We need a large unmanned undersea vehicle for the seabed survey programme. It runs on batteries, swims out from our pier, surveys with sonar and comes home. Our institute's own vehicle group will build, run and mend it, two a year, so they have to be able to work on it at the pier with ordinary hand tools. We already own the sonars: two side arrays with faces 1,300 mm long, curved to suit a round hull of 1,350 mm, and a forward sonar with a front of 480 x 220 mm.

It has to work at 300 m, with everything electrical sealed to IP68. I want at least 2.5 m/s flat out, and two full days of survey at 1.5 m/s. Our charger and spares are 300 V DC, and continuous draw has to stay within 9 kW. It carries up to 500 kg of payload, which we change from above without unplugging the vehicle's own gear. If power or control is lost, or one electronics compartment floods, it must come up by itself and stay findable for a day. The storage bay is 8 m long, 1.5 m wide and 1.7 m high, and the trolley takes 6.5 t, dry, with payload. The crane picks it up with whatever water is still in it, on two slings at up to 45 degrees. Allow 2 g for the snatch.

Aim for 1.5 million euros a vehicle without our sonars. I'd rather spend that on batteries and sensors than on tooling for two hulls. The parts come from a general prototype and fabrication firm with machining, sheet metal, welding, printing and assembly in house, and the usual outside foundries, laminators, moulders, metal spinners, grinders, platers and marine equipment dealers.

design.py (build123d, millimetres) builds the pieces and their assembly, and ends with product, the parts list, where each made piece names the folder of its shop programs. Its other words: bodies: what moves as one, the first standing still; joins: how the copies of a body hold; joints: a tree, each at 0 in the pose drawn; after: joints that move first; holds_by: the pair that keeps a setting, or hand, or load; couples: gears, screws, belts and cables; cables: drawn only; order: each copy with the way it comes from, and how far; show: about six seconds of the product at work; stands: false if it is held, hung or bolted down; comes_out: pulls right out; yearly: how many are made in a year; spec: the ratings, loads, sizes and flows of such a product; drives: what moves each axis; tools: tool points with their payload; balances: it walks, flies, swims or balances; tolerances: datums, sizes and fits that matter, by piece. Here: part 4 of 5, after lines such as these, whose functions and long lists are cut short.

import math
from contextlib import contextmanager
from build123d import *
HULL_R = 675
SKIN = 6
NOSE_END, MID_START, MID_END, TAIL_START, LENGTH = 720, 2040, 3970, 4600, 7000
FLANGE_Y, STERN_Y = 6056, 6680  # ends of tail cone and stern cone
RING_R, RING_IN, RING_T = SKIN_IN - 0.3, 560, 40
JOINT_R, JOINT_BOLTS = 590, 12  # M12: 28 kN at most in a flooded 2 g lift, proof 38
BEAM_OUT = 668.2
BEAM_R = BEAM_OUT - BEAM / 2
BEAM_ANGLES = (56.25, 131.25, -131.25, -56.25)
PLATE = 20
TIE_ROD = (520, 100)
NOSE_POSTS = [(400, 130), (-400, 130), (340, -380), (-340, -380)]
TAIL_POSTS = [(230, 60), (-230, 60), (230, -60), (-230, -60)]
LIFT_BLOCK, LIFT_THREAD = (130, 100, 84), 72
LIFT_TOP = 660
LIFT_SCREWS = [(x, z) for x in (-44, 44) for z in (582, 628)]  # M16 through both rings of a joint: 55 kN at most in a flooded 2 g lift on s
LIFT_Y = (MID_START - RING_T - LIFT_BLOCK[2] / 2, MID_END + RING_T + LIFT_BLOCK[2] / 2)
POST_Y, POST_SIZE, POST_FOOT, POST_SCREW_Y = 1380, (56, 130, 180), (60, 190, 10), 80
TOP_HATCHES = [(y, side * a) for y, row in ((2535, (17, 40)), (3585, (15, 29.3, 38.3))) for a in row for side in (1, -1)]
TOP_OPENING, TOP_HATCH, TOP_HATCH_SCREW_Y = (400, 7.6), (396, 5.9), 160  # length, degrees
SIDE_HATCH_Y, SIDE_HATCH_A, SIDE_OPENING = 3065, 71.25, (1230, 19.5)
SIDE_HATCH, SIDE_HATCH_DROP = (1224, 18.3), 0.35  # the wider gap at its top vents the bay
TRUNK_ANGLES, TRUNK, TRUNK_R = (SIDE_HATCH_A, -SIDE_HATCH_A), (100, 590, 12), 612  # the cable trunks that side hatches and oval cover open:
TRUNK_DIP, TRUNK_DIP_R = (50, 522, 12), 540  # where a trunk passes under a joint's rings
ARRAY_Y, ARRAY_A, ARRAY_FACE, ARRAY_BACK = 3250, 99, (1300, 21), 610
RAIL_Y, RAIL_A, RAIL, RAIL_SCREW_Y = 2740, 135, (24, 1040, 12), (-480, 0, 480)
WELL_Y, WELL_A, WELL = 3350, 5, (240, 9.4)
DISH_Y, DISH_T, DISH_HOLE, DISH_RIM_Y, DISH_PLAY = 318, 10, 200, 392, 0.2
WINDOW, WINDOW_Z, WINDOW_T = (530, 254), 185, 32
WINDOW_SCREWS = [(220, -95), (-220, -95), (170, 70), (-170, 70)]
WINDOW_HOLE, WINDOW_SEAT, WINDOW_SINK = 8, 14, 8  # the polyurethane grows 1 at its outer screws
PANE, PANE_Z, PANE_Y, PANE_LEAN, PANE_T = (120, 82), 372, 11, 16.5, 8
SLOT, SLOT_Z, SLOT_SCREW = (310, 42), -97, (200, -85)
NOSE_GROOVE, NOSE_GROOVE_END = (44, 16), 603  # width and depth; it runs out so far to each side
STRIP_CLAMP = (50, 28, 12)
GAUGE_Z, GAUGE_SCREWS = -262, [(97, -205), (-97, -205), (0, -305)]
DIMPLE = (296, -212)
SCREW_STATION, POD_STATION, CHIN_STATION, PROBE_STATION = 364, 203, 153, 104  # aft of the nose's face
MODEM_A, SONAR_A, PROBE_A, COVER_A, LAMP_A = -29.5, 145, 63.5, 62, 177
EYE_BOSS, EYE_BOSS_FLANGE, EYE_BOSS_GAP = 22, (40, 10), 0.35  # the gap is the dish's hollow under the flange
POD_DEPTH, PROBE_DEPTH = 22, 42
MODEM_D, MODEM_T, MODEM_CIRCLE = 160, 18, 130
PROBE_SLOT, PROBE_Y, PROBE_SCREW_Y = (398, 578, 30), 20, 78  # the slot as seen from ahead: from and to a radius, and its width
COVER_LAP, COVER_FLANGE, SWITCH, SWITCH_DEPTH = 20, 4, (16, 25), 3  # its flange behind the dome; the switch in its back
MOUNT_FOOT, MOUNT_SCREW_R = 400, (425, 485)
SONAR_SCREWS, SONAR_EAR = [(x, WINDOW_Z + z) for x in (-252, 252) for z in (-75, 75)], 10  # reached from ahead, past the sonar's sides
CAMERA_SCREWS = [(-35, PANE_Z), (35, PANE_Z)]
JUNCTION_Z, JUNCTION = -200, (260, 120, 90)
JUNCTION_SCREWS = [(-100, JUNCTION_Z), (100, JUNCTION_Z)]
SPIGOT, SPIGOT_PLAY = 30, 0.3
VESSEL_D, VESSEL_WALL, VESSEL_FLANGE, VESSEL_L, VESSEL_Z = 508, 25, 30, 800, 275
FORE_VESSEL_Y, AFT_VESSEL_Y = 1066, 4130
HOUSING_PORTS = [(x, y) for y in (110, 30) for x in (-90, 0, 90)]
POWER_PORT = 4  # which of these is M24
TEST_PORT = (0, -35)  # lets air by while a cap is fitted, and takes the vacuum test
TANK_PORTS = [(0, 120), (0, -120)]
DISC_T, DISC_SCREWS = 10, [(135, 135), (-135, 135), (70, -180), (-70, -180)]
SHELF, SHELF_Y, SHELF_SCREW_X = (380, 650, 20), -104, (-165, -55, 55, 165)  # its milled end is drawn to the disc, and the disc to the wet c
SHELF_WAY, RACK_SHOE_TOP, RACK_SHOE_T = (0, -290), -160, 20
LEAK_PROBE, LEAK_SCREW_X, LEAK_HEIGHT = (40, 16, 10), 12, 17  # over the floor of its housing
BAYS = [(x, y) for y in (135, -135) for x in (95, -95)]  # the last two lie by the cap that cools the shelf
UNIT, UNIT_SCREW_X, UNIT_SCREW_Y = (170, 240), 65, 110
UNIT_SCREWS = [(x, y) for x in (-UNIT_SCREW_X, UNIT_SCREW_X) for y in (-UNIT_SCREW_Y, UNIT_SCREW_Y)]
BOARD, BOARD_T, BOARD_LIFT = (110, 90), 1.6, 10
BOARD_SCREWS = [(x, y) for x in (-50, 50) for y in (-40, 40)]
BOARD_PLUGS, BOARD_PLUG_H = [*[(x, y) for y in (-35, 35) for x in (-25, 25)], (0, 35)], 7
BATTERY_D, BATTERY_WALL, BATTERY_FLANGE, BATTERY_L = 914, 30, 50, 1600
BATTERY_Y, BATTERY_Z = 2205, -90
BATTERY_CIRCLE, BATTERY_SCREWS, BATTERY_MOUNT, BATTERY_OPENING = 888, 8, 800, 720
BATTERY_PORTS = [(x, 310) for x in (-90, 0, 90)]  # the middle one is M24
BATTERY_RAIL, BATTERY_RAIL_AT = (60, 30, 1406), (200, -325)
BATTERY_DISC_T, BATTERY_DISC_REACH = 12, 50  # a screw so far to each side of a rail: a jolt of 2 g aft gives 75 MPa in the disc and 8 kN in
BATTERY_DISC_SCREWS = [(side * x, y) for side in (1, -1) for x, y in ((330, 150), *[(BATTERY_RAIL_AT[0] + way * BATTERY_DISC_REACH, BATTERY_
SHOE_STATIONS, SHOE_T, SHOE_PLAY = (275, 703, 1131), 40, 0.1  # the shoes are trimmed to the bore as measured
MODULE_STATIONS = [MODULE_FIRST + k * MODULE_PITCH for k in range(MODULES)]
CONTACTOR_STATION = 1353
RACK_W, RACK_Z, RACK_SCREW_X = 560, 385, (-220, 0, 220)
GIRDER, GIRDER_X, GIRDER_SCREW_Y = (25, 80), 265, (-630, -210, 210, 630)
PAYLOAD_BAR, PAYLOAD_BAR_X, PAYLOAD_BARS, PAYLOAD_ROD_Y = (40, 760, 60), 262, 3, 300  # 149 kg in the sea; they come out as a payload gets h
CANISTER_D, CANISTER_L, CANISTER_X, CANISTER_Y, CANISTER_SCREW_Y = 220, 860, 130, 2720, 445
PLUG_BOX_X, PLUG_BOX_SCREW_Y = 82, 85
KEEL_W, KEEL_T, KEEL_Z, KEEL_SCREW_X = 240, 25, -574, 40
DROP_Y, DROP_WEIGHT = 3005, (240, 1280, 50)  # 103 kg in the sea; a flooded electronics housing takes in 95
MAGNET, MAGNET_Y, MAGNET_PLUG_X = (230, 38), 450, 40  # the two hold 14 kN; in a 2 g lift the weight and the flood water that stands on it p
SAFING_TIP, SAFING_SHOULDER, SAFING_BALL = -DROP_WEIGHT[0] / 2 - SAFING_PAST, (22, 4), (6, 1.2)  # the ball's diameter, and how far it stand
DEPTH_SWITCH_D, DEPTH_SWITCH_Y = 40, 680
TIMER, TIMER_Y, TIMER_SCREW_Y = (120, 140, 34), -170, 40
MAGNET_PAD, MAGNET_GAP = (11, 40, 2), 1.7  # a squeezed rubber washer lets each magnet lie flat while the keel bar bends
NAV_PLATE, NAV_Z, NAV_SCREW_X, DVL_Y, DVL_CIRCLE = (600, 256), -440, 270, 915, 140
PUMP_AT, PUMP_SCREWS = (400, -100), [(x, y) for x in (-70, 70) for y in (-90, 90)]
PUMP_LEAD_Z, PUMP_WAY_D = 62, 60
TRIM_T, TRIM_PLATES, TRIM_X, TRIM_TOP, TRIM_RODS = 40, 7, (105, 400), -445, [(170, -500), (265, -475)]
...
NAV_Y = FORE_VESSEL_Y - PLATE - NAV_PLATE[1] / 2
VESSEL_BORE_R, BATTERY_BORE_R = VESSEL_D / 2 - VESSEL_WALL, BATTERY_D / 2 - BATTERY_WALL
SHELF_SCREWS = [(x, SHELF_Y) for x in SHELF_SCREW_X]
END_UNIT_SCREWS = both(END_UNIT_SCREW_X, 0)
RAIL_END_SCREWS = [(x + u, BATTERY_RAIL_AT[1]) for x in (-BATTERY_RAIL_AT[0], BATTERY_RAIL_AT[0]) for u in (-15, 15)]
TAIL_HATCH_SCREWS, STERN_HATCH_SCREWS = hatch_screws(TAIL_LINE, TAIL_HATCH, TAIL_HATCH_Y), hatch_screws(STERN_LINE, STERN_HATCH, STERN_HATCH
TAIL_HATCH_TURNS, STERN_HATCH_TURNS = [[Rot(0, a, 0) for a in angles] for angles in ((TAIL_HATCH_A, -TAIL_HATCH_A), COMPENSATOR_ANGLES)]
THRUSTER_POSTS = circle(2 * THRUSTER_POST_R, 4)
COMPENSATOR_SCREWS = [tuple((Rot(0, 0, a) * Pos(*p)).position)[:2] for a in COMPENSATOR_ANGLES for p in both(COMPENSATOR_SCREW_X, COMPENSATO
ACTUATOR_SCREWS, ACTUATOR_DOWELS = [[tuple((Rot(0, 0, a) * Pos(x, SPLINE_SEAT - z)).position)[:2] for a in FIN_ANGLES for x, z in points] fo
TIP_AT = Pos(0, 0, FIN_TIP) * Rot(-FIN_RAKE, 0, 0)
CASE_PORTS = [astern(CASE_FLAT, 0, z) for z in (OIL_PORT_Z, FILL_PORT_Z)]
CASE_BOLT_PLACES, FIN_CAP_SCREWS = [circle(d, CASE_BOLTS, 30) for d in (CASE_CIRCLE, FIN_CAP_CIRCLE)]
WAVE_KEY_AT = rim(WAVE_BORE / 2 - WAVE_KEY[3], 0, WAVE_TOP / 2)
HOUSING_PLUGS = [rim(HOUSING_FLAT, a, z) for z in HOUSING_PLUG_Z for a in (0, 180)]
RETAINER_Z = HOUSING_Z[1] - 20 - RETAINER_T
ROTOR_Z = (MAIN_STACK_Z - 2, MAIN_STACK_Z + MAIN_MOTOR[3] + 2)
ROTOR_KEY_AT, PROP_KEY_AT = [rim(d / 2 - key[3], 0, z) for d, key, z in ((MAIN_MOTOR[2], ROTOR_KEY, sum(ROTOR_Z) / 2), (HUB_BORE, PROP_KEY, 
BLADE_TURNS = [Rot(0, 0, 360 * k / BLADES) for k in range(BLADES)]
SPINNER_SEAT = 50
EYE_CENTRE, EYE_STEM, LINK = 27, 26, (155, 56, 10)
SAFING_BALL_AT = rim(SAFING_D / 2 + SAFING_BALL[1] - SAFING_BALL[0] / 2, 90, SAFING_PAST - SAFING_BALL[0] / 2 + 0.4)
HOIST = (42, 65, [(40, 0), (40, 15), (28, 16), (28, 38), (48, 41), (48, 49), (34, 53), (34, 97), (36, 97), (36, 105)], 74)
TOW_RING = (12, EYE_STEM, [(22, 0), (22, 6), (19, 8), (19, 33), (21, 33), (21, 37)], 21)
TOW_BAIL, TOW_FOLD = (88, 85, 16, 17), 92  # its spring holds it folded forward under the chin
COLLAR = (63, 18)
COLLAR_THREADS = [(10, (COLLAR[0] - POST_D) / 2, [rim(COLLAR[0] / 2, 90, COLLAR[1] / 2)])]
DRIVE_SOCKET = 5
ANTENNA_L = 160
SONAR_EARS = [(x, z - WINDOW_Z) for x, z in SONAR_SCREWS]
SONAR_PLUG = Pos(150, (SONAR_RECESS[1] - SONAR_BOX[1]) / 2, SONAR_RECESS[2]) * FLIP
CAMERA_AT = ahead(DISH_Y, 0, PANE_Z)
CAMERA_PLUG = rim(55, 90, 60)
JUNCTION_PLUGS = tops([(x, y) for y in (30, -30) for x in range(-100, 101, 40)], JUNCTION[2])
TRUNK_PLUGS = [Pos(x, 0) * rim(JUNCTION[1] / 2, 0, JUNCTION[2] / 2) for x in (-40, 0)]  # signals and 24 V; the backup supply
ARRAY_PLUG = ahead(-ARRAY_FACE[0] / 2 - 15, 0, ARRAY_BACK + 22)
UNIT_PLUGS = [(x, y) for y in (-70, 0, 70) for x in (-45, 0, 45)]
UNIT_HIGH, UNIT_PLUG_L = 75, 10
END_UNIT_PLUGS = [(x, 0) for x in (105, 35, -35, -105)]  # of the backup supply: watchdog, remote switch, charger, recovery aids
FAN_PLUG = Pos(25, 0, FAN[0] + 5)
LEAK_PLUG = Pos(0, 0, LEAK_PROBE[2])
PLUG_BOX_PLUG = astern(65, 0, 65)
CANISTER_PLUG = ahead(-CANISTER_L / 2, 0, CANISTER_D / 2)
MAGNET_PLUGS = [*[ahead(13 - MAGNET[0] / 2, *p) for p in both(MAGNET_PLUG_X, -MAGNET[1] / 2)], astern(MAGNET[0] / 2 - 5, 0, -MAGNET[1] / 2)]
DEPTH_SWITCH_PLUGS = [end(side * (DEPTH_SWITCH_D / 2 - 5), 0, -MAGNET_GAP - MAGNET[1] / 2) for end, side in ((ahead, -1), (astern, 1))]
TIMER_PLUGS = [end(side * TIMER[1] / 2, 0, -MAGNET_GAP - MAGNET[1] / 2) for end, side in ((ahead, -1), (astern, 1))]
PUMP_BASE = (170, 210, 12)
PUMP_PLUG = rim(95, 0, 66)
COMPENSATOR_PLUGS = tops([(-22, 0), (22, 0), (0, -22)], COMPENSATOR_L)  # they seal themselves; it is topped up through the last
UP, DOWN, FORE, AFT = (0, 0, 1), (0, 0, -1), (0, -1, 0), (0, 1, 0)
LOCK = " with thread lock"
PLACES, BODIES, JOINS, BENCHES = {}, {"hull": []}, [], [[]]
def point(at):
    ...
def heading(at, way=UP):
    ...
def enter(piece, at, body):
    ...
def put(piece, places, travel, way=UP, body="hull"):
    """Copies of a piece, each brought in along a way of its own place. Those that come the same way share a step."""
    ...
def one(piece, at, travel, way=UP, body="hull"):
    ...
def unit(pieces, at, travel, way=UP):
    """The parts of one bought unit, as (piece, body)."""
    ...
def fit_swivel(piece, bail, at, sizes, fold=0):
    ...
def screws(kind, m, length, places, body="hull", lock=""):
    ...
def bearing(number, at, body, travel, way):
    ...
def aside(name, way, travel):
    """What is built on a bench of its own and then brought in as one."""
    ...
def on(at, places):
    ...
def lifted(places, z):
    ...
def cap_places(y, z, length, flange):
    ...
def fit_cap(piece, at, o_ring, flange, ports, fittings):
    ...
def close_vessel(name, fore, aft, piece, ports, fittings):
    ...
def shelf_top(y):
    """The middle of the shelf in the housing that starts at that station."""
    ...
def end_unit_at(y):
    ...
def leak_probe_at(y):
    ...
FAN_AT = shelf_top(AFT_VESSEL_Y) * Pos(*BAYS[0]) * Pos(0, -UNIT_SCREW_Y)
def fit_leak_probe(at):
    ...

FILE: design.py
def build_housing(name, y, units, end_unit, antenna_port="Wet connector"):
    """The aft cap's leads have a loop each: they are drawn out through the far disc and plugged to the cap before it goes on."""
    ports, fittings = [*HOUSING_PORTS, TEST_PORT], ["Large connector" if k == POWER_PORT else "Wet connector" for k in range(len(HOUSING_PORTS))] + ["Screw plug"]
    fore, aft = cap_places(y, VESSEL_Z, VESSEL_L, VESSEL_FLANGE)
    top, first = shelf_top(y), y + VESSEL_FLANGE + SPIGOT
    near, far = astern(first, 0, VESSEL_Z), ahead(first + SHELF[1] + 2 * DISC_T, 0, VESSEL_Z)
    fit_cap("Housing cap", fore, "O-ring 450x5", VESSEL_FLANGE, ports, [fittings[0], antenna_port, *fittings[2:]])
    with aside(name + " rack", AFT, 50):
        one("Rack shelf", top * Pos(0, 0, -SHELF[2]), 50)
        for disc in (near, far):
            one("Rack disc", disc, 30, DOWN)
            screws("Sunk screw", 8, 25, on(disc, bottoms(SHELF_SCREWS)))
        one("Rack shoe", far * Pos(0, 0, DISC_T), 25)
        screws("Cap screw", 8, 25, on(far, bottoms(DISC_SCREWS[2:])))
    screws("Cap screw", 8, 25, on(near, tops(DISC_SCREWS, DISC_T)))
    fit_leak_probe(leak_probe_at(y))
    for piece, bay in zip(units, on(top, tops(BAYS, 0))):
        if piece == "Watchdog board":
            put("Spacer 3x10", on(bay, tops(BOARD_SCREWS, 0)), 20)
            one(piece, bay * Pos(0, 0, BOARD_LIFT), 30)
            screws("Cap screw", 3, 20, on(bay, tops(BOARD_SCREWS, BOARD_LIFT + BOARD_T)))
            one("Fan", FAN_AT, 120)
            screws("Cap screw", 5, 16, on(FAN_AT, tops(both(UNIT_SCREW_X, 0), 5)))
        else:
            one(piece, bay, 120)
            screws("Cap screw", 5, 16, on(bay, tops(UNIT_SCREWS, 5)))
    one(end_unit, end_unit_at(y), 120)
    screws("Cap screw", 5, 16, on(end_unit_at(y), tops(END_UNIT_SCREWS, 5)))
    close_vessel(name, fore, aft, "Housing cap", ports, fittings)


def build_tank(name, y, fore_fittings, aft_fittings):
    fore, aft = cap_places(y, -VESSEL_Z, VESSEL_L, VESSEL_FLANGE)
    fit_cap("Tank cap", fore, "O-ring 450x5", VESSEL_FLANGE, TANK_PORTS, fore_fittings)
    close_vessel(name, fore, aft, "Tank cap", TANK_PORTS, aft_fittings)


BATTERY_RACK = astern(BATTERY_Y + BATTERY_FLANGE + SPIGOT + BATTERY_DISC_T, 0, BATTERY_Z)
MODULE_PLACES = [BATTERY_RACK * Pos(0, 0, z) for z in MODULE_STATIONS]
CONTACTOR_AT = BATTERY_RACK * Pos(0, 0, CONTACTOR_STATION)
BATTERY_PROBE_AT = BATTERY_RACK * Pos(0, LEAK_HEIGHT - BATTERY_BORE_R, BATTERY_RAIL[2]) * Rot(0, 180, 0)
BATTERY_CAPS = cap_places(BATTERY_Y, BATTERY_Z, BATTERY_L, BATTERY_FLANGE)


def build_battery():
    """The rack is loaded standing on its three shoes, and slides into the tube on them."""
    fore, aft = BATTERY_CAPS
    (x, y), high = BATTERY_RAIL_AT, BATTERY_RAIL[1]
    discs = (BATTERY_RACK * Pos(0, 0, -BATTERY_DISC_T), BATTERY_RACK * Pos(0, 0, BATTERY_RAIL[2] + BATTERY_DISC_T) * Rot(0, 180, 0))
    cap_screws = tops(circle(BATTERY_CIRCLE, BATTERY_SCREWS), BATTERY_FLANGE - 12)
    fit_cap("Battery cap", fore, "O-ring 838x5", BATTERY_FLANGE, BATTERY_PORTS, ["Relief valve", "Large connector", "Screw plug"])
    with aside("battery rack", AFT, 50):
        put("Battery rail", on(BATTERY_RACK, tops(both(x, y), 0)), 50)
        for disc in discs:
            one("Battery disc", disc, 30, DOWN)
            screws("Sunk screw", 10, 35, on(disc, bottoms(RAIL_END_SCREWS)))
        put("Battery shoe", [BATTERY_RACK * Pos(0, 0, z - SHOE_T / 2) for z in SHOE_STATIONS], 100, FORE)
        screws("Sunk screw", 10, 50, [BATTERY_RACK * Pos(u, y) * rim(high / 2, 0, z) for z in SHOE_STATIONS for u in (-x, x)])
        fit_leak_probe(BATTERY_PROBE_AT)
    screws("Cap screw", 10, 30, on(discs[0], tops(BATTERY_DISC_SCREWS, BATTERY_DISC_T)))
    put("Battery module", MODULE_PLACES, 750, AFT)
    one("Contactor box", CONTACTOR_AT, 750, AFT)
    screws("Sunk screw", 10, 50, [at * Pos(u, y) * rim(high / 2, 180, 0) for at in (*MODULE_PLACES, CONTACTOR_AT) for u in (-x, x)])
    one("Battery tube", fore * FLIP, BATTERY_L)
    screws("Cap screw", 10, 60, on(fore, cap_screws))
    with aside("battery aft cap", AFT, 60):
        fit_cap("Battery cap", aft, "O-ring 838x5", BATTERY_FLANGE, BATTERY_PORTS, ["Wet connector", "Large connector", "Wet connector"])
    screws("Cap screw", 10, 60, on(aft, cap_screws))


# ---- Frame

def fit_block(name, slabs, way, travel):
    """A buoyancy block is bonded on the bench from its slabs, as (piece, place) from fore to aft, and goes in as one."""
    with aside(name, way, travel):
        names = [one(piece, at, 20, heading(at.inverse(), AFT)) for piece, at in slabs]
    JOINS.extend([*pair, "glue"] for pair in zip(names, names[1:]))


def fit_foam(piece, first, count):
    fronts = [first + k * FOAM_T for k in range(count)]
    fit_block("port " + piece.lower(), [(piece, ahead(y + FOAM_T)) for y in fronts], (1, 0, 0), HULL_R)
    fit_block("starboard " + piece.lower(), [(piece, astern(y)) for y in fronts], (-1, 0, 0), HULL_R)


def fit_tie_rods(first, last):
    length = last - first + 40
    put(f"Tie rod M12x{length}", [ahead(first - 20, *p) for p in both(*TIE_ROD)], length + 5)
    ends = [end(y, *p) for end, y in ((ahead, first), (astern, last)) for p in both(*TIE_ROD)]
    put("Washer M12", ends, 25)
    put("Nut M12", lifted(ends, 2.5), 25)


def beam_places(name):
    return [astern(BEAM_SPANS[name][0] + RING_T) * Rot(0, 0, a) * Pos(0, BEAM_R) for a in BEAM_ANGLES]


def screw_saddles(name):
    screws("Sunk screw", 10, 80, [radial(y, a, BEAM_OUT) for y in SADDLE_STATIONS[name] for a in BEAM_ANGLES])


def fit_ring(piece, at):
    hoop = one(piece, at, 500, DOWN)
    screws("Sunk screw", 12, 65, on(at, bottoms(BEAM_SCREWS)))
    if piece != "Midbody ring":
        JOINS.extend([pin, hoop, "press"] for pin in put("Grooved pin", on(at, tops(both(JOINT_R, 0), -20)), 25, DOWN))


def bolt_joint(at):
    screws("Hexagon bolt", 12, 65, on(at, tops(JOINT_SCREWS, RING_T)))


def fit_band_frame(name, at, lift_y):
    """A band's beams and lift ring go on the midbody empty, so that a straight driver reaches the joint's bolts."""
    with aside(name + "s", heading(at), 60):
        put(name, beam_places(name), 80, AFT)
        fit_ring("Lift ring", at)
    bolt_joint(at)
    one("Lift block", radial(lift_y, 0, LIFT_TOP), 120)
    screws("Cap screw", 16, 160, on(at, tops(LIFT_SCREWS, RING_T + LIFT_BLOCK[2])), lock=LOCK)


def mount_vessels(saddle):
    screws("Cap screw", 10, 40, on(saddle, tops(VESSEL_MOUNTS, PLATE)))


PUMP_PLACES = (ahead(FORE_VESSEL_Y - PLATE, *PUMP_AT), astern(TAIL_START + RING_T, *PUMP_AT))


def fit_pump(at):
    anode = Pos(-2 * PUMP_AT[0], 0, 0) * at
    one("Ballast pump", at, 60)
    one("Anode", anode, 60)
    screws("Cap screw", 8, 30, [place * screw for place in (at, anode) for screw in tops(PUMP_SCREWS, PUMP_BASE[2])])


def fit_pipe(k):
    """Compression ferrules grip both its ends."""
    run = one(("Forward", "Aft")[k] + " ballast pipe", Pos(), (120, 450)[k], (FORE, AFT)[k])
    JOINS.extend([run, f"{piece}-{k + 1}", "crimp"] for piece in ("Ballast pump", "Tube fitting"))


RACK_AT, KEEL_AT = Pos(0, DROP_Y, RACK_Z), Pos(0, DROP_Y, KEEL_Z)
CANISTER_PLACES = [Pos(x, CANISTER_Y, RACK_Z + PLATE) for x in (CANISTER_X, -CANISTER_X)]
PLUG_BOX_AT = Pos(PLUG_BOX_X, WELL_Y, RACK_Z + PLATE)
MAGNET_PLACES = [KEEL_AT * Rot(0, 0, turn) * Pos(0, MAGNET_Y, -MAGNET_GAP) for turn in (180, 0)]
TIMER_AT = KEEL_AT * Pos(-MAGNET_PLUG_X, TIMER_Y)
DROP_AT = KEEL_AT * Pos(0, 0, -MAGNET_GAP - MAGNET[1] - DROP_WEIGHT[2])
DEPTH_SWITCH_AT, SAFING_AT = KEEL_AT * Pos(0, DEPTH_SWITCH_Y), KEEL_AT * rim(SAFING_TIP, 90, -SAFING_DROP)


def build_midbody():
    saddles = (ahead(BATTERY_Y), astern(BATTERY_Y + BATTERY_L))
    build_battery()
    for at in saddles:
        one("Battery saddle", at, 120)
        screws("Cap screw", 12, 45, on(at, tops([(x, y + BATTERY_Z) for x, y in circle(BATTERY_MOUNT, 8, 22.5)], PLATE)))
    with aside("payload", UP, 380):
        one("Payload rack", RACK_AT, 50)
        put("Rack girder", [Pos(x, DROP_Y, z) for x, z in both(GIRDER_X, GIRDER_Z)], 50, DOWN)
        screws("Sunk screw", 10, 40, on(RACK_AT, tops(GIRDER_SCREWS, PLATE)))
        put("Payload canister", CANISTER_PLACES, 50)
        one("Safety plug", PLUG_BOX_AT, 50)
        screws("Cap screw", 10, 30, on(RACK_AT, tops(CANISTER_SCREWS, PLATE + 12) + tops(PLUG_BOX_SCREWS, PLATE + 10)))
        stack = PAYLOAD_BARS * PAYLOAD_BAR[2]
        ends = on(RACK_AT, tops(PAYLOAD_RODS, PLATE + stack))
        put(f"Tie rod M12x{stack + 36}", lifted(ends, 17), 25)
        for k in range(PAYLOAD_BARS):
            put("Payload ballast", on(RACK_AT, tops(PAYLOAD_BAR_PLACES, PLATE + k * PAYLOAD_BAR[2])), stack + 20)
        put("Washer M12", ends, 25)
        put("Nut M12", lifted(ends, 2.5), 25)
    with aside("keel", DOWN, 120):
        one("Keel bar", KEEL_AT, 50)
        put("Magnet pad", lifted(MAGNET_PLACES, (MAGNET_GAP - MAGNET_PAD[2]) / 2), 10, DOWN)
        put("Holding magnet", MAGNET_PLACES, 50, DOWN)
        one("Depth switch", DEPTH_SWITCH_AT, 50, DOWN)
        one("Release timer", TIMER_AT, 50, DOWN)
        one("Safing lug", KEEL_AT, 50, DOWN)
        screws("Sunk screw", 10, 40, on(KEEL_AT, tops(KEEL_SCREWS, KEEL_T)), lock=LOCK)
    screws("Cap screw", 10, 40, [at * screw for at in saddles for screw in tops(RACK_ENDS, PLATE)])
    screws("Cap screw", 12, 45, [at * screw for at in saddles for screw in tops(GIRDER_ENDS, PLATE)])
    fit_foam("Midbody foam", BATTERY_Y, BATTERY_L // FOAM_T)
    fit_tie_rods(BATTERY_Y - PLATE, BATTERY_Y + BATTERY_L + PLATE)
    put("Midbody beam", beam_places("Midbody beam"), 80, AFT)
    screw_saddles("Midbody beam")
    one("Crown beam", Pos(), 80)
    screws("Sunk screw", 10, 60, CROWN_SADDLE_SCREWS)
    for at in (astern(MID_START), ahead(MID_END)):
        fit_ring("Midbody ring", at)
        screws("Sunk screw", 12, 65, on(at, bottoms(CROWN_SCREWS)))


LOG_AT = Pos(0, DVL_Y, NAV_Z)
ANTENNA_AT = radial(POST_Y, 0) * Pos(0, 0, POST_SIZE[2] - 10)


def fit_trim(face):
    front, length = face - TRIM_PLATES * TRIM_T, TRIM_PLATES * TRIM_T + 36
    rods = [ahead(front, *p) for rod in TRIM_RODS for p in both(*rod)]
    put(f"Tie rod M12x{length}", lifted(rods, 18), 30)
    for y in range(face, front, -TRIM_T):
        one("Trim weight", ahead(y), length)
        one("Trim weight", astern(y - TRIM_T), length, DOWN)
    put("Washer M12", rods, 25)
    put("Nut M12", lifted(rods, 2.5), 25)


def build_forward_core():
    first, second = ahead(FORE_VESSEL_Y), astern(FORE_VESSEL_Y + VESSEL_L)
    one("Saddle", first, 50)
    with aside("navigation housing", AFT, 120):
        build_housing("navigation housing", FORE_VESSEL_Y, ["Inertial navigator", "Sonar processor", "Mission computer", "Converter"], "Radio modem", "Coaxial connector")
        JOINS.extend([one("Crown foam", astern(y), 200, AFT), "Vessel tube-1", "glue"] for y in range(FORE_VESSEL_Y, FORE_VESSEL_Y + VESSEL_L, FOAM_T))
    with aside("forward tank", AFT, 120):
        build_tank("forward tank", FORE_VESSEL_Y, ["Level sensor", "Tube fitting"], ["Tank relief valve", "Tank anode"])
    mount_vessels(first)
    fit_pump(PUMP_PLACES[0])
    fit_pipe(0)
    with aside("navigator", FORE, 50):
        one("Navigation plate", Pos(0, NAV_Y, NAV_Z), 50)
        one("Doppler log", LOG_AT, 70, DOWN)
        screws("Cap screw", 8, 35, on(LOG_AT, tops(circle(DVL_CIRCLE, 4, 45), PLATE)))
    screws("Sunk screw", 10, 40, on(first, bottoms(both(NAV_SCREW_X, NAV_Z + PLATE / 2))))
    one("Saddle", second, 120)
    mount_vessels(second)
    fit_trim(FORE_VESSEL_Y - PLATE)
    fit_foam("Forward foam", FORE_VESSEL_Y, VESSEL_L // FOAM_T)
    fit_foam("Bow foam", FORE_VESSEL_Y - PLATE - FOAM_T, 1)
    one("Joint foam", second * Pos(0, 0, PLATE), 50)
    fit_tie_rods(FORE_VESSEL_Y - PLATE - FOAM_T, FORE_VESSEL_Y + VESSEL_L + PLATE + FOAM_T)


def build_aft_core():
    saddle = ahead(AFT_VESSEL_Y)
    one("Saddle", saddle, 50)
    with aside("control housing", AFT, 120):
        build_housing("control housing", AFT_VESSEL_Y, ["Watchdog board", "Vehicle computer", "Thruster inverter", "Converter"], "Backup supply")
    with aside("aft tank", AFT, 120):
        build_tank("aft tank", AFT_VESSEL_Y, ["Level sensor", "Tank anode"], ["Tank relief valve", "Tube fitting"])
    mount_vessels(saddle)
    fit_foam("Band foam", AFT_VESSEL_Y, 2)
    one("Joint foam", saddle * Pos(0, 0, PLATE), 80)
    fit_tie_rods(AFT_VESSEL_Y - PLATE - FOAM_T, AFT_VESSEL_Y + 2 * FOAM_T)


def fit_bands():
    for span in SHELL_SPANS:
        for half, side in (("Lower", -1), ("Upper", 1)):
            straps = {("bow", -1): [*BUTT_PLACES[:2], BUTT_PLACES[3]], ("bow", 1): BUTT_PLACES[2:3]}.get((span, side), [])
            butt_screws = on_shell(span, side, BUTT_SCREWS)
            ready = [at * hole for at in straps for hole in BUTT_HOLES]
            ready = [at for at in butt_screws if any(at.position == hole.position for hole in ready)]
            with aside(f"{half.lower()} {span} shell", (0, 0, side), HULL_R + 20):
                one(f"{half} {span} shell", Pos(), 50, (0, 0, side))
                put("Butt strap", straps, 20, DOWN)
                screws("Sunk screw", 6, 12, ready)
                if (span, side) == ("forward", 1):
                    one("Oval frame", OVAL_AT, 20, DOWN)
                    one("Oval cover", OVAL_AT, 20)
                    screws("Sunk screw", 6, 12, on(OVAL_AT, OVAL_FRAME_SCREWS + OVAL_SCREWS))
            screws("Sunk screw", 6, 20, on_shell(span, side, BAND_SCREWS))
            screws("Sunk screw", 6, 12, [at for at in butt_screws if not any(at is done for done in ready)])
    put("Eye bolt", [at * Rot(0, 0, 90) for at in TAG_EYES[0] + TAG_EYES[1]], EYE_STEM + 5)
    for y in LIFT_Y:
        fit_swivel("Hoist ring", "Hoist bail", radial(y, 0, LIFT_TOP), HOIST)
    with aside("antenna", UP, 30):
        radome = one("Stub post", radial(POST_Y, 0), 30)
        JOINS.append([one("Radio antenna", ANTENNA_AT, 210, DOWN), radome, "glue"])
    screws("Button screw", 6, 16, on(radial(POST_Y, 0), tops([(0, POST_SCREW_Y), (0, -POST_SCREW_Y)], POST_FOOT[2])))


# ---- Nose

MODEM_AT, CHIN_AT = on_nose(POD_STATION, MODEM_A, POD_DEPTH), on_nose(CHIN_STATION, 180, POD_DEPTH)
SONAR_PLACES = [on_nose(POD_STATION, a, POD_DEPTH) for a in (SONAR_A, -SONAR_A)]
PROBE_AT = on_nose(PROBE_STATION, PROBE_A, PROBE_DEPTH) * Pos(0, PROBE_Y)
SONAR_AT, JUNCTION_AT = ahead(DISH_Y, 0, WINDOW_Z), ahead(DISH_Y, 0, JUNCTION_Z)
LIGHT_AT, GAUGE_AT = ahead(SKIN - 3, 0, SLOT_Z), ahead(0, 0, GAUGE_Z)
NUTTED = {"Strobe": (STROBE_AT, 0.2), "Lamp": (LAMP_AT, 0.5), "Hydrophone": (on_face(*DIMPLE), 0.5)}  # place, hollow of the dome under the nut
EYE_TWISTS, LINK_TWISTS, LINK_DROP = (15, -15), (90, 135), 10


def build_nose_frame():
    dish = one("Nose dish", Pos(), 50, FORE)
    JOINS.extend([boss, dish, "press"] for boss in put("Eye boss", lifted(BOW_EYES, -DISH_SEAT - DISH_T - EYE_BOSS_GAP), 15, DOWN))
    put("Nose post", [astern(DISH_Y + DISH_T, *p) for p in NOSE_POSTS], 50)
    screws("Sunk screw", 12, 35, [ahead(DISH_Y, *p) for p in NOSE_POSTS])
    for piece, a in zip(["Pod mount"] * 3 + ["Chin mount", "Probe mount"], MOUNT_ANGLES):
        one(piece, Rot(0, a, 0), 50, FORE)
    one("Camera", CAMERA_AT, 50)
    one("Junction box", JUNCTION_AT, 50)
    screws("Sunk screw", 8, 25, [astern(DISH_Y + DISH_T, *p) for p in [polar(r, a) for a in MOUNT_ANGLES for r in MOUNT_SCREW_R] + CAMERA_SCREWS + JUNCTION_SCREWS])
    fit_block("nose foam", [("Nose foam", ahead(DISH_Y + DISH_T + k * NOSE_FOAM_T)) for k in (1, 2)], AFT, 360)
    one("End bulkhead", ahead(NOSE_END), 50, DOWN)
    screws("Sunk screw", 12, 65, on(ahead(NOSE_END), bottoms(NOSE_POSTS)))


def fit_nose_outside():
    """The sonar goes in last: until then its opening is the hand hole through which every sensor is plugged to the junction box."""
    with aside("dome", FORE, NOSE_END + 20):
        dome = one("Nose dome", Pos(), 50, FORE)
        JOINS.append([one("Groove liner", Pos(), NOSE_END, AFT), dome, "glue"])
        cover = one("Switch cover", Pos(), 30, heading(COVER_AT, DOWN))
        JOINS.extend([[cover, dome, "glue"], [one("Magnet switch", SWITCH_AT, 30, DOWN), cover, "glue"]])
        one("Slot fitting", ahead(SKIN, 0, SLOT_Z), 30, DOWN)
        put("Washer M8", [ahead(0, *p) for p in both(*SLOT_SCREW)], 10)
        screws("Button screw", 8, 25, [ahead(-1.6, *p) for p in both(*SLOT_SCREW)])
        one("Slot light", LIGHT_AT, 45)
        one("Gauge plate", ahead(SKIN + DISC_T, 0, GAUGE_Z), 30, DOWN)
        screws("Sunk screw", 6, 16, [ahead(0, *p) for p in GAUGE_SCREWS])
        one("Depth sensor", GAUGE_AT, 45)
        one("Blanking plug", BLANK_AT, 15)
        for piece, (at, hollow) in NUTTED.items():
            one(piece, at, 45)
            one("Thin nut M16", at * Pos(0, 0, -SKIN - hollow) * FLIP, 35)
        one("Strip clamp", ahead(NOSE_GROOVE[1]), 20)
        screws("Sunk screw", 5, 20, [ahead(NOSE_GROOVE[1] - STRIP_CLAMP[2])])
    screws("Sunk screw", 6, 16, NOSE_SCREWS)
    JOINS.append([one("Camera pane", PANE_AT * Pos(0, 0, -PANE_T), 50, heading(PANE_AT.inverse(), FORE)), "Camera-1", "glue"])
    one("Modem transducer", MODEM_AT, 60)
    one("Modem disc", MODEM_AT, 40)
    screws("Sunk screw", 5, 35, on(MODEM_AT, tops(circle(MODEM_CIRCLE, 6), MODEM_T)))
    put("Docking sonar", SONAR_PLACES, 60)
    one("Altimeter", CHIN_AT, 60)
    one("Water probe", PROBE_AT, 90)
    screws("Cap screw", 5, 20, on(PROBE_AT, tops([(0, PROBE_SCREW_Y), (0, -PROBE_SCREW_Y)], 6)))
    one("Forward sonar", SONAR_AT, DISH_Y + 20)
    screws("Cap screw", 8, 20, on(SONAR_AT, tops(SONAR_EARS, SONAR_EAR)), lock=LOCK)
    one("Sonar window", Pos(), 50, FORE)
    seats = [ahead(WINDOW_SINK, x, WINDOW_Z + z) for x, z in WINDOW_SCREWS]
    put("Washer M6", seats, 12)
    screws("Cap screw", 6, 35, lifted(seats, 1.6), lock=LOCK)
    for at, eye_twist, link_twist in zip(BOW_EYES, EYE_TWISTS, LINK_TWISTS):
        eye = at * Rot(0, 0, eye_twist)
        link = Pos((eye * Pos(0, 0, EYE_CENTRE)).position) * Pos(0, 0, -LINK_DROP) * Rot(0, 0, link_twist)
        pair = [enter("Bow link", link, "hull"), enter("Bow eye", eye, "hull")]
        BENCHES[-1].append({"put": pair, "from": heading(at), "travel": EYE_STEM + 5})
        JOINS.append([*pair, "linked"])
    fit_swivel("Tow ring", "Tow bail", BOW_EYES[2], TOW_RING, TOW_FOLD)


# ---- Tail

FIN_NAMES = ("upper port", "lower port", "lower starboard", "upper starboard")
THRUSTER_AT, TAIL_PLATE_AT = astern(THRUSTER_Y), astern(FLANGE_Y)
COMPENSATOR_PLACES = [TAIL_PLATE_AT * Rot(0, 0, a) * Pos(0, COMPENSATOR_R, PLATE) for a in COMPENSATOR_ANGLES]


def fit_collars(y):
    collars = on(astern(y), tops(TAIL_POSTS[::3], 0))
    put("Collar", collars, FLANGE_Y - y + 5)
    screws("Set screw", 10, 12, [collar * COLLAR_THREADS[0][2][0] * Pos(0, 0, 0.5) for collar in collars])

def build_tail_frame():
    at = astern(TAIL_START)
    with aside("tail frame", AFT, 450):
        one("End bulkhead", at, 50)
        put("Tail post", on(at, tops(TAIL_POSTS, RING_T)), 50)
        screws("Sunk screw", 12, 65, on(at, bottoms(TAIL_POSTS)))
        fit_pump(PUMP_PLACES[1])
    bolt_joint(at)
    fit_collars(ROOT_FOAM_Y - COLLAR[1])
    with aside("root foam", AFT, FLANGE_Y - ROOT_FOAM_Y + ARCH_T + 5):
        JOINS.append([one("Root foam", astern(ROOT_FOAM_Y), 50), one("Arch foam", ahead(ROOT_FOAM_Y), 50), "glue"])
    fit_collars(ROOT_FOAM_Y + FOAM_T)
    fit_pipe(1)
    fit_collars(TAIL_FOAM_Y - COLLAR[1])
    discs = [(nth + " tail foam", astern(TAIL_FOAM_Y + k * FOAM_T)) for k, nth in enumerate(("First", "Second", "Third", "Fourth"))]
    fit_block("tail foam", discs, AFT, FLANGE_Y - TAIL_FOAM_Y + 5)
    fit_collars(TAIL_FOAM_Y + len(TAIL_FOAM_R) * FOAM_T)


def build_actuator(name, at):
    fin, rotor = name + " fin", name + " rotor"
    inner, outer = STOCK_BEARING_Z
    wide = STOCK_BEARING[2]

    def level(z):
        return at * Pos(0, 0, z)

    case = one("Gear case", at, 50)
    seals = [one("Shaft seal 38", place, 140, UP) for place in (level(STOCK_SEAL_Z[0]) * FLIP, level(STOCK_SEAL_Z[1]))]
    JOINS.extend([seal, case, "press"] for seal in seals)
    JOINS.extend([pin, case, "press"] for pin in put("Grooved pin", [at * ahead(16 - CASE_FLAT, x, z) for x, z in CASE_DOWELS], 20))
    one("Oil fitting", at * CASE_PORTS[0], 15)
    one("Oil plug", at * CASE_PORTS[1], 15)
    with aside(name + " stock", heading(at), 320):  # it drops into the case while this is warmed to 80 C
        stock = one("Fin stock", at, 50, body=fin)
        first = bearing("NCF3008", level(inner), fin, 260, DOWN)
        one("Bearing spacer", level(outer + wide), 240, DOWN)
        second = bearing("NCF3008", level(outer), fin, 235, DOWN)
        JOINS.extend([race[0], stock, "press"] for race in (first, second))
        one("Shaft circlip 40", level(outer - 1.75), 220, DOWN, fin)
    JOINS.extend([race[1], case, "press"] for race in (first, second))
    one("Bore circlip 68", level(inner + wide), 60)
    one("Friction shim", level(CUP_Z - SHIM), 45, body=fin)
    one("Flexspline", at, 45, body=fin)
    one("Clamp ring", level(CUP_Z + CUP_BOSS_T), 40, body=fin)
    screws("Reducer screw", 5, 20, on(at, tops(circle(CUP_CIRCLE, CUP_SCREWS), CUP_Z + CUP_BOSS_T + CLAMP_T)), fin, LOCK)
    one("Circular spline", at, 25)
    screws("Reducer screw", 5, 25, on(at, tops(circle(SPLINE_CIRCLE, SPLINE_SCREWS, 15), SPLINE_W)), lock=LOCK)
    with aside(name + " motor", heading(at), 30):
        housing = one("Motor case", at, 50)
        one("O-ring 116x2", level(10.4), 15, DOWN)
        stator = unit([("Fin motor stator", "hull"), ("Fin motor windings", "hull")], level(FIN_STACK_Z), 60)[0]
        with aside(name + " rotor shaft", heading(at), 95):
            shaft = one("Rotor shaft", at, 50, body=rotor)
            magnets = one("Fin motor rotor", level(FIN_STACK_Z), 40, body=rotor)
            races = [bearing(6803, level(z), rotor, 40, way) for z, way in zip(ROTOR_BEARING_Z, (DOWN, UP))]
        JOINS.extend([[stator, housing, "glue"], [magnets, shaft, "glue"], *[[race[0], shaft, "press"] for race in races]])
        JOINS.extend([[races[0][1], housing, "press"], [races[1][1], one("Bearing plate", at, 30), "press"]])
        one("Key 5x5x14", at * WAVE_KEY_AT, 8, body=rotor)
        one("Wave generator", at, 25, DOWN, rotor)
        one("Shaft circlip 14", level(-1), 10, DOWN, rotor)
    screws("Cap screw", 5, 30, on(at, tops(CASE_BOLT_PLACES, MOTOR_FLANGE_TOP)))
    rod = one("Encoder rod", level(ROD_Z[0]), 125, body=fin)
    JOINS.extend([[rod, stock, "glue"], [one("Encoder magnet", level(ROD_Z[1]), 20, body=fin), rod, "glue"]])
    put("Spacer 3x4", on(at, tops(circle(DRIVE_CIRCLE, 4, 45), BEARING_PLATE_TOP)), 20)
    one("Servo drive", level(DRIVE_Z), 20)
    screws("Cap screw", 3, 20, on(at, tops(circle(DRIVE_CIRCLE, 4, 45), DRIVE_Z + BOARD_T)))
    with aside(name + " cap", heading(at), 20):
        one("Actuator cap", at, 20)
        one("O-ring 92x2", level(MOTOR_CASE_END - 5.6), 15, DOWN)
        one("Small connector", level(FIN_CAP_END), 15)
        one("Oil plug", at * Pos(0, BLEED_PORT_R, FIN_CAP_END), 15)
    screws("Cap screw", 5, 30, on(at, tops(FIN_CAP_SCREWS, FIN_CAP_END)))


def build_thruster():
    at, body, (first, last) = THRUSTER_AT, "propeller", HOUSING_Z
    bolts = circle(THRUSTER_CIRCLE, THRUSTER_BOLTS, 22.5)

    def level(z):
        return at * Pos(0, 0, z)

    housing = one("Thruster housing", at, 50)
    stator = unit([("Thruster stator", "hull"), ("Thruster windings", "hull")], level(MAIN_STACK_Z), 260, DOWN)[0]
    JOINS.append([stator, housing, "glue"])
    with aside("thruster rotor", AFT, 290):
        bell = one("Aft bell", at, 50)
        one("O-ring 207x3", level(last - 9.95), 20, DOWN)
        JOINS.extend([one("Shaft seal 48", place, 110), bell, "press"] for place in (level(SHAFT_SEAL_Z[1]), level(SHAFT_SEAL_Z[0]) * FLIP))
        with aside("thruster shaft", FORE, 220):
            shaft = one("Propeller shaft", at, 50, body=body)
            races = [bearing(6210, level(z), body, 190, UP) for z in AFT_BEARING_Z]
            one("Shaft circlip 50", level(AFT_BEARING_Z[1] + AFT_BEARING[2]), 150, body=body)
        one("Bearing retainer", at, 290, DOWN)
        screws("Cap screw", 6, 20, on(at, bottoms(circle(RETAINER_CIRCLE, 4), RETAINER_Z)), lock=LOCK)
        one("Key 18x11x70", at * ROTOR_KEY_AT, 15, body=body)
        one("Thruster rotor", level(MAIN_STACK_Z), 230, DOWN, body)
        one("Shaft circlip 60", level(ROTOR_Z[0] - 2), 55, DOWN, body)
        races.append(bearing(6208, level(FRONT_BEARING_Z), body, 25, DOWN))
        JOINS.extend([race[0], shaft, "press"] for race in races)
    screws("Cap screw", 8, 35, on(at, tops(bolts, AFT_BELL_FLANGE)))
    with aside("front bell", FORE, 30):
        one("Front bell", at, 30)
        one("O-ring 207x3", level(first + 10.05), 20)
        one("Thruster connector", at * Pos(0, BELL_PORT_R) * FLIP, 35)
        one("Oil fitting", at * Pos(0, -BELL_PORT_R) * FLIP, 15)
    screws("Cap screw", 8, 40, on(at, bottoms(bolts)))


def build_drive_module():
    at = TAIL_PLATE_AT
    one("Tail plate", at, 50)
    for name, a in zip(FIN_NAMES, FIN_ANGLES):
        with aside(name + " actuator", AFT, 150):
            build_actuator(name, actuator_at(a))
    put("Compensator", COMPENSATOR_PLACES, 150)
    screws("Cap screw", 8, 35, on(at, bottoms(ACTUATOR_SCREWS + COMPENSATOR_SCREWS)), lock=LOCK)
    put("Thruster post", on(at, tops(THRUSTER_POSTS, PLATE)), 150)
    screws("Cap screw", 10, 40, on(at, bottoms(THRUSTER_POSTS)), lock=LOCK)
    with aside("thruster", AFT, 100):
        build_thruster()
    screws("Cap screw", 10, 45, on(THRUSTER_AT, tops(THRUSTER_POSTS, HOUSING_Z[0])), lock=LOCK)
    put("Oil plug", on(THRUSTER_AT, HOUSING_PLUGS), 15)


def fit_tail_outside():
    with aside("tail cone", AFT, FLANGE_Y - TAIL_START + 10):
        one("Tail cone", Pos(), 50, AFT)
        for turn in (Rot(0, 90, 0), Rot(0, -90, 0)):
            one("Stabiliser", turn, 50)
            screws("Cap screw", 8, 30, [turn * at * Pos(0, 0, -SKIN - 0.05) * FLIP for at in STABILISER_SCREWS])
    screws("Sunk screw", 6, 20, TAIL_SCREWS)
    with aside("drive module", AFT, 50):
        build_drive_module()
    screws("Sunk screw", 12, 45, on(TAIL_PLATE_AT, tops(TAIL_POSTS, PLATE)))
    screws("Cap screw", 6, 30, on(TAIL_PLATE_AT, tops(TAIL_PLATE_SCREWS, PLATE)), lock=LOCK)
    one("Stern cone", Pos(), 750, AFT)
    screws("Sunk screw", 6, 20, [astern(STERN_Y, *p) for p in STERN_SCREWS])
    for piece, turns, places in (("Tail hatch", TAIL_HATCH_TURNS, TAIL_HATCH_SCREWS), ("Stern hatch", STERN_HATCH_TURNS, STERN_HATCH_SCREWS)):
        put(piece, turns, 15)
        screws("Button screw", 5, 10, lifted([turn * at for turn in turns for at in places], HATCH_T))
    for name, a in zip(FIN_NAMES, FIN_ANGLES):
        at, body = radial(STOCK_Y, a, 0), name + " fin"
        blade = one("Fin", at, 150, body=body)
        JOINS.extend([pin, blade, "press"] for pin in put("Spring pin", [at * rim(-FIN_PIN_L / 2, 90, z) for z in FIN_PINS], 50, body=body))
        tip, hand = at * TIP_AT, math.copysign(1, math.sin(math.radians(2 * a)))
        one("Tip plate", tip * Pos(0, 0, TIP_T / 2) * Rot(0, 90 - 90 * hand, 0) * Pos(0, 0, -TIP_T / 2), 20, (0, 0, hand), body)
        screws("Button screw", 6, 20, on(tip, tops([(0, y) for y in TIP_SCREW_Y], TIP_T)), body, LOCK)
        anode = tip * Pos(hand * FIN_ANODE_AT[0], FIN_ANODE_AT[1]) * FLIP
        one("Fin anode", anode, 20, body=body)
        screws("Sunk screw", 6, 16, lifted([anode], FIN_ANODE[1]), body, LOCK)
    hub, body = THRUSTER_AT * Pos(0, 0, HUB_Z), "propeller"
    one("Key 12x8x50", THRUSTER_AT * PROP_KEY_AT, 12, body=body)
    one("Propeller hub", hub, 110, body=body)
    put("Propeller blade", on(hub, BLADE_TURNS), 90, body=body)
    screws("Cap screw", 10, 70, [hub * turn * at for turn in BLADE_TURNS for at in tops(BLADE_SCREWS, HUB_L - 20)], body, LOCK)
    one("Hub cone", hub * Pos(0, 0, HUB_L), 30, body=body)
    one("Cap screw M16x80" + LOCK, hub * Pos(0, 0, HUB_L + SPINNER_SEAT), 250, body=body)
    tip = hub * Pos(0, 0, HUB_L + SPINNER_L)
    one("Tail anode", tip, 20, body=body)
    screws("Cap screw", 6, 25, on(tip, tops(both(TAIL_ANODE_SCREW_X, 0), 12)), body, LOCK)


# ---- Midbody panels

ARRAY_PLACES = [radial(ARRAY_Y, side * ARRAY_A, 0) for side in (1, -1)]


def fit_panels():
    one("Satellite antenna", PUCK_AT, 45)
    one("Recovery beacon", BEACON_AT, 45)
    with aside("top panel", UP, 90):
        one("Top panel", Pos(), 50)
        put("Hatch tab", TAB_PLACES, 20, DOWN)
        screws("Sunk screw", 6, 12, TAB_SCREWS)
        put("Top hatch", [radial(y, a, 0) for y, a in TOP_HATCHES], 20)
        screws("Sunk screw", 6, 12, [radial(y + side * TOP_HATCH_SCREW_Y, a) for y, a in TOP_HATCHES for side in (1, -1)])
    for name, side, array in zip(("Port", "Starboard"), (1, -1), ARRAY_PLACES):
        with aside(name.lower() + " panel", heading(array), 110):
            skin = one(name + " panel", Pos(), 50)
            one("Side sonar", array, 30, DOWN)
            screws("Sunk screw", 6, 25, on(array, ARRAY_SCREWS))
            hatch = radial(SIDE_HATCH_Y, side * (SIDE_HATCH_A + SIDE_HATCH_DROP), 0)
            JOINS.append([one("Hatch frame", hatch, 20, DOWN), skin, "glue"])
            one("Side hatch", hatch, 20)
            screws("Sunk screw", 6, 12, on(hatch, SIDE_HATCH_SCREWS))
    with aside("belly panel", DOWN, 80):
        one("Belly panel", Pos(), 50, DOWN)
        rails = [radial(RAIL_Y, a) for a in (RAIL_A, -RAIL_A)]
        put("Bilge rail", rails, 20)
        screws("Sunk screw", 6, 20, [at * Pos(0, y, RAIL[2]) for at in rails for y in RAIL_SCREW_Y])
    screws("Sunk screw", 6, 20, [at for name in PANELS for at in panel_screws(name)])


def build():
    build_midbody()
    for name, core, way, near, far, lift_y in (("Forward beam", build_forward_core, FORE, ahead(MID_START), astern(NOSE_END), LIFT_Y[0]), ("Aft beam", build_aft_core, AFT, astern(MID_END), ahead(TAIL_START), LIFT_Y[1])):
        fit_band_frame(name, near, lift_y)
        with aside(name.replace("beam", "core"), way, 1250):
            core()
        screw_saddles(name)
        fit_ring("Band ring", far)
    with aside("nose frame", FORE, 60):
        build_nose_frame()
    for at in on(ahead(NOSE_END), tops(JOINT_SCREWS, RING_T)):  # passed in between dish and bulkhead
        outward = Vector(at.position.X, 0, at.position.Z).normalized()
        BENCHES[-1].append({"put": [enter("Hexagon bolt M12x65", at, "hull")], "path": [[0, -67, 0], list(120 * outward)]})
    build_tail_frame()
    fit_bands()
    fit_nose_outside()
    fit_tail_outside()
    fit_panels()
    put("Docking stud", STUDS[0] + STUDS[1], 20)
    screws("Cap screw", 10, 50, lifted(STUDS[0] + STUDS[1], 30))
    one("Drop weight", DROP_AT, 80, DOWN, "drop weight")
    pair = [enter("Safing pin", SAFING_AT, "safing pin"), enter("Safing ball", SAFING_AT * SAFING_BALL_AT, "safing ball")]
    BENCHES[-1].append({"put": pair, "from": heading(SAFING_AT), "travel": 400})


build()


# ======================================================================== Cables and hoses

def lead(at, *reaches):
    """Points on the axis of a plug."""
    return [tuple((at * Pos(0, 0, z)).position) for z in reaches]


def cable(d, *points, finish="black rubber"):
    """Straight from point to point, with a bend of three and a half diameters at each corner."""
    points = [Vector(*p) for p in points]
    ways = [(q - p).normalized() for p, q in zip(points, points[1:])]
    marks = [(points[0], ways[0])]
    for corner, before, after in zip(points[1:], ways, ways[1:]):
        reach = 3.5 * d * math.tan(math.radians(before.get_angle(after)) / 2)
        if reach > 0.05:
            marks += [(corner - before * reach, before), (corner + after * reach, after)]
    marks.append((points[-1], ways[-1]))
    return {"d": d, "finish": finish, "through": [["hull", point(Pos(p)), [round(v, 5) for v in way]] for p, way in marks]}


def cap_plugs(y, z, ports=HOUSING_PORTS, length=VESSEL_L, flange=VESSEL_FLANGE):
    """The ports of a vessel's forward cap and of its aft cap."""
    return [on(at, tops(ports, flange)) for at in cap_places(y, z, length, flange)]


NAV_FORE, NAV_AFT = cap_plugs(FORE_VESSEL_Y, VESSEL_Z)
CONTROL_FORE, CONTROL_AFT = cap_plugs(AFT_VESSEL_Y, VESSEL_Z)
BATTERY_FORE, BATTERY_AFT = cap_plugs(BATTERY_Y, BATTERY_Z, BATTERY_PORTS, BATTERY_L, BATTERY_FLANGE)
(FORE_LEVEL, FORE_PICK_UP), _ = cap_plugs(FORE_VESSEL_Y, -VESSEL_Z, TANK_PORTS)
(AFT_LEVEL, _), (_, AFT_PICK_UP) = cap_plugs(AFT_VESSEL_Y, -VESSEL_Z, TANK_PORTS)
POWER, HOSE = "orange rubber", "blue rubber"
INNER_END = -TAIL_L


def wet(at, run=50):
    return lead(at, PLUG_L, PLUG_L + run)


def sleeve(at, run=50):
    return lead(at, SLEEVE_L, SLEEVE_L + run)


def nose_cables():
    def stem(at, run):
        return lead(at, -STEM_L, -STEM_L - run)

    starts = [
        [*stem(MODEM_AT, 150), (-290, 270, 325), (-290, 170, -60)],
        [*stem(STROBE_AT, 30), (-90, 230, 440), (-120, 215, 312), (-270, 190, 312), (-270, 150, -60)],
        [*stem(LIGHT_AT, 60)],
        [*sleeve(CAMERA_AT * CAMERA_PLUG, 190), (270, 150, -60)],
        [*stem(PROBE_AT, 110), (300, 230, 60), (300, 170, -60)],
        [*lead(SWITCH_AT, -SWITCH[1], -SWITCH[1] - 30), *[(x, y, z) for y in (420, 290) for x, z in [polar(DISH_VENT_R, COVER_A + 8)]], (320, 200, -100)],
        [*stem(SONAR_PLACES[1], 100)],
        [*stem(LAMP_AT, 40)],
        [*stem(GAUGE_AT, 50)],
        [*stem(CHIN_AT, 140)],
        [*stem(on_face(*DIMPLE), 60)],
        [*stem(SONAR_PLACES[0], 100)],
    ]
    return [cable(6, *start, *sleeve(JUNCTION_AT * plug, 45)[::-1]) for start, plug in zip(starts, JUNCTION_PLUGS)]


def drive_lead(at, u):
    """One turn under an actuator's cap, 170 long: it is plugged in with the cap held aside."""
    first, last, side = FIN_CAP_END - 10, DRIVE_Z + DRIVE_SOCKET, 26 + u
    turn = [(x, y, (first + last) / 2) for x, y in ((u, 0), (u, side), (-side, side), (-side, -side), (u, -side), (u, 0))]
    return cable(2, *[(at * Pos(*p)).position for p in [(u, 0, first), *turn, (u, 0, last)]], finish=POWER)


def wet_cables():
    pumps = [at * PUMP_PLUG for at in PUMP_PLACES]
    switch_fore, switch_aft = on(DEPTH_SWITCH_AT, DEPTH_SWITCH_PLUGS)
    port_array, starboard_array = [at * ARRAY_PLUG for at in ARRAY_PLACES]
    canisters = [at * CANISTER_PLUG for at in CANISTER_PLACES]
    (first_spare, first_main, _), (last_main, last_spare, last_aft) = [on(at, MAGNET_PLUGS) for at in MAGNET_PLACES]
    timer_fore, timer_aft = on(TIMER_AT, TIMER_PLUGS)
    (x, z), (dip_x, dip_z) = [polar(r, SIDE_HATCH_A) for r in (TRUNK_R, TRUNK_DIP_R)]
    cables = [
        cable(12, *sleeve(JUNCTION_AT * TRUNK_PLUGS[0], 165), (-40, 780, 50), (0, 900, 305), wet(NAV_FORE[4])[0]),
        cable(8, *wet(CONTROL_FORE[1], 60), (60, 3860, 385), (x, 3860, z), (x, 2160, z), (dip_x, 2105, dip_z), (dip_x, 1975, dip_z), (x, 1910, z), (x, 800, z), (0, 800, 70), (0, 560, 70), (0, 380, 20),
              *sleeve(JUNCTION_AT * TRUNK_PLUGS[1], 135)[::-1], finish=POWER),
        cable(10, *sleeve(SONAR_AT * SONAR_PLUG), (150, 275, 20), (150, 80, 20), (50, 80, 10), (40, 380, 0), (40, 520, 55), (40, 780, 55), (90, 900, 305), wet(NAV_FORE[5])[0]),  # its loop reaches outside
        cable(8, *lead(LOG_AT, 2 * SLEEVE_L, 170), (-90, DVL_Y, 0), *wet(NAV_FORE[3], 76)[::-1]),
        cable(6, *lead(FORE_LEVEL, SMALL_PLUG_L, 110), (-160, 956, 60), (-160, 940, 385), *wet(NAV_FORE[0], 51)[::-1]),
        cable(10, sleeve(pumps[0])[0], (PUMP_AT[0], 980, PUMP_LEAD_Z), (160, 980, PUMP_LEAD_Z), (160, 930, 385), *wet(NAV_FORE[2], 61)[::-1], finish=POWER),
        cable(6, *lead(ANTENNA_AT, -ANTENNA_L - SLEEVE_L, -230), (0, 940, 615), *wet(NAV_FORE[1], 51)[::-1]),
        cable(12, *wet(BATTERY_FORE[1], 45), *wet(NAV_AFT[POWER_PORT], 45)[::-1], finish=POWER),
        cable(10, *wet(NAV_AFT[5], 170), (-x, 2111, z), (-x, 3880, z), *wet(CONTROL_FORE[3], 175)[::-1]),
        cable(10, *sleeve(port_array, 425), *wet(NAV_AFT[0], 194)[::-1]),
        cable(10, *sleeve(starboard_array, 425), *wet(NAV_AFT[2], 194)[::-1]),
        cable(10, *sleeve(canisters[0], 90), (90, 2110, 490), *wet(NAV_AFT[3], 80)[::-1]),
        cable(10, *sleeve(canisters[1], 150), *wet(NAV_AFT[1])[::-1]),
        cable(16, *wet(BATTERY_AFT[1], 40), *wet(CONTROL_FORE[POWER_PORT], 40)[::-1], finish=POWER),
        cable(8, *wet(BATTERY_AFT[0], 40), *wet(CONTROL_FORE[5], 40)[::-1]),
        cable(14, *wet(BATTERY_AFT[2], 55), (-45, 3935, 305), (-45, 3935, 470), (PLUG_BOX_X, 3870, 470), sleeve(PLUG_BOX_AT * PLUG_BOX_PLUG)[0], finish=POWER),
        cable(6, *lead(PUCK_AT, -STEM_L, -105), (0, 3220, 570), (-30, 3300, 540), (-30, 3965, 520), *wet(CONTROL_FORE[1], 60)[::-1]),
        cable(8, *wet(CONTROL_FORE[2], 175), (260, 3880, 300), (260, 3880, -380), (100, 3870, -595), (100, 3765, -595), *sleeve(switch_aft, 40)[::-1]),
        *[cable(8, sleeve(one_end)[0], sleeve(other)[0]) for one_end, other in ((switch_fore, last_aft), (last_main, first_main), (timer_fore, first_spare), (timer_aft, last_spare))],
        cable(6, *lead(AFT_LEVEL, SMALL_PLUG_L, 90), (-45, 4040, 190), (-45, 4000, 385), *wet(CONTROL_FORE[0], 55)[::-1]),
        cable(16, *wet(CONTROL_AFT[POWER_PORT], 60), (0, 5150, 55), (0, 6085, 55), *wet(THRUSTER_AT * Pos(0, BELL_PORT_R) * FLIP, 40)[::-1], finish=POWER),
        cable(10, *wet(CONTROL_AFT[1], 70), (110, 5075, 470), (PUMP_AT[0], 5075, PUMP_LEAD_Z), (PUMP_AT[0], 4706, PUMP_LEAD_Z), sleeve(pumps[1])[0], finish=POWER),
        *[cable(12, *lead(at, -18, -120), (0, lead(at, -120)[0][1], VESSEL_WALL + 8 - VESSEL_Z - VESSEL_D / 2), finish=HOSE) for at in (FORE_PICK_UP, AFT_PICK_UP)],  # pick-up tubes
    ]
    for k, (a, plug) in enumerate(zip(FIN_ANGLES, (0, 3, 5, 2))):
        at = actuator_at(a)
        x, _, z = lead(at, SPLINE_SEAT - 7)[0]
        nipple = COMPENSATOR_PLACES[k in (1, 2)] * COMPENSATOR_PLUGS[k % 2]
        cables += [
            cable(7, *wet(CONTROL_AFT[plug], 100 if z > 0 else 60), (x, 5200 if z > 0 else 5130, z), (x, STOCK_Y, z), *lead(at, FIN_CAP_END + SMALL_PLUG_L), finish=POWER),
            cable(8, *sleeve(nipple, 50), *sleeve(at * CASE_PORTS[0], 36)[::-1], finish=HOSE),
            *[drive_lead(at, u) for u in (-2.2, 0, 2.2)],
            cable(4, *lead(at * Pos(30, 0), DRIVE_Z, FIN_STACK_Z + FIN_MOTOR[3] + FIN_MOTOR[4]), finish=POWER),
        ]
    oil = THRUSTER_AT * Pos(0, -BELL_PORT_R) * FLIP
    return cables + [
        cable(8, *sleeve(COMPENSATOR_PLACES[2] * COMPENSATOR_PLUGS[0], 45), (70, 6256, -70), (50, 6220, -85), *sleeve(oil, 55)[::-1], finish=HOSE),
        cable(10, *lead(THRUSTER_AT * Pos(0, BELL_PORT_R), 28, MAIN_STACK_Z - MAIN_MOTOR[4]), finish=POWER),
    ]


def inner_lead(port, d, loop):
    """From the tail of a connector into its housing, with or without a service loop."""
    side, start = 7 * d + 15, INNER_END - 15
    turn = [(0, 0, start - side), (d, side, start - side), (2 * d, side, start), (2.5 * d, 0, start)] if loop else [(0, 0, start - 25)]
    return [(port * Pos(*p)).position for p in [(0, 0, INNER_END), *turn]]


def rack_cables(y, ports, leads, links):
    """Leads (port, unit, socket, diameter, height) from a housing's ports, and links (unit, socket, unit, socket, diameter) between its units."""
    def sockets(at, points, z):
        return [[place.position] for place in on(at, tops(points, z))]

    top, probe = shelf_top(y), (leak_probe_at(y) * LEAK_PLUG * Pos(0, 0, UNIT_PLUG_L)).position
    units = [sockets(top * Pos(*bay), UNIT_PLUGS, UNIT_HIGH + UNIT_PLUG_L) for bay in BAYS]
    units += [sockets(end_unit_at(y), END_UNIT_PLUGS, UNIT_HIGH + UNIT_PLUG_L), [[Vector(probe.X, (top * Pos(*SHELF_WAY)).position.Y, probe.Z), probe]], sockets(FAN_AT * FAN_PLUG, [(0, 0)], UNIT_PLUG_L)]
    if y == AFT_VESSEL_Y:
        units[0] = sockets(top * Pos(*BAYS[0]), BOARD_PLUGS, BOARD_LIFT + BOARD_T + BOARD_PLUG_H)
    cables = []
    for k, box, socket, d, high in leads:
        end = units[box][socket]
        cables.append(cable(d, *inner_lead(ports[k], d, k >= len(HOUSING_PORTS)), (end[0].X, end[0].Y, VESSEL_Z + high), *end, finish="red plastic"))
    for k, (box, socket, other, its_socket, d) in enumerate(links):
        (first,), end, high = units[box][socket], units[other][its_socket], VESSEL_Z + 44 + 8 * k
        cables.append(cable(d, first, (first.X, first.Y, high), (end[0].X, end[0].Y, high), *end, finish="blue plastic"))
    return cables


# Units of the navigation housing: navigator, sonar processor, autonomy computer, converter, radio modem, leak probe
NAV_LEADS = [(0, 2, 7, 5, 30), (1, 4, 1, 5, 150), (2, 3, 0, 8, 30), (3, 0, 0, 5, 130), (4, 2, 1, 5, 110), (5, 1, 6, 5, 70),
             (6, 1, 1, 5, 30), (7, 3, 3, 5, 90), (8, 1, 8, 5, 130), (9, 3, 5, 5, 110), (10, 3, 4, 8, 50), (11, 2, 0, 5, 30), (11, 5, 0, 3, 160)]
NAV_LINKS = [(3, 1, 0, 7, 5), (3, 7, 1, 3, 5), (3, 6, 2, 6, 5), (0, 3, 2, 8, 5), (1, 0, 2, 3, 5), (2, 4, 4, 0, 5), (3, 2, 4, 2, 5)]
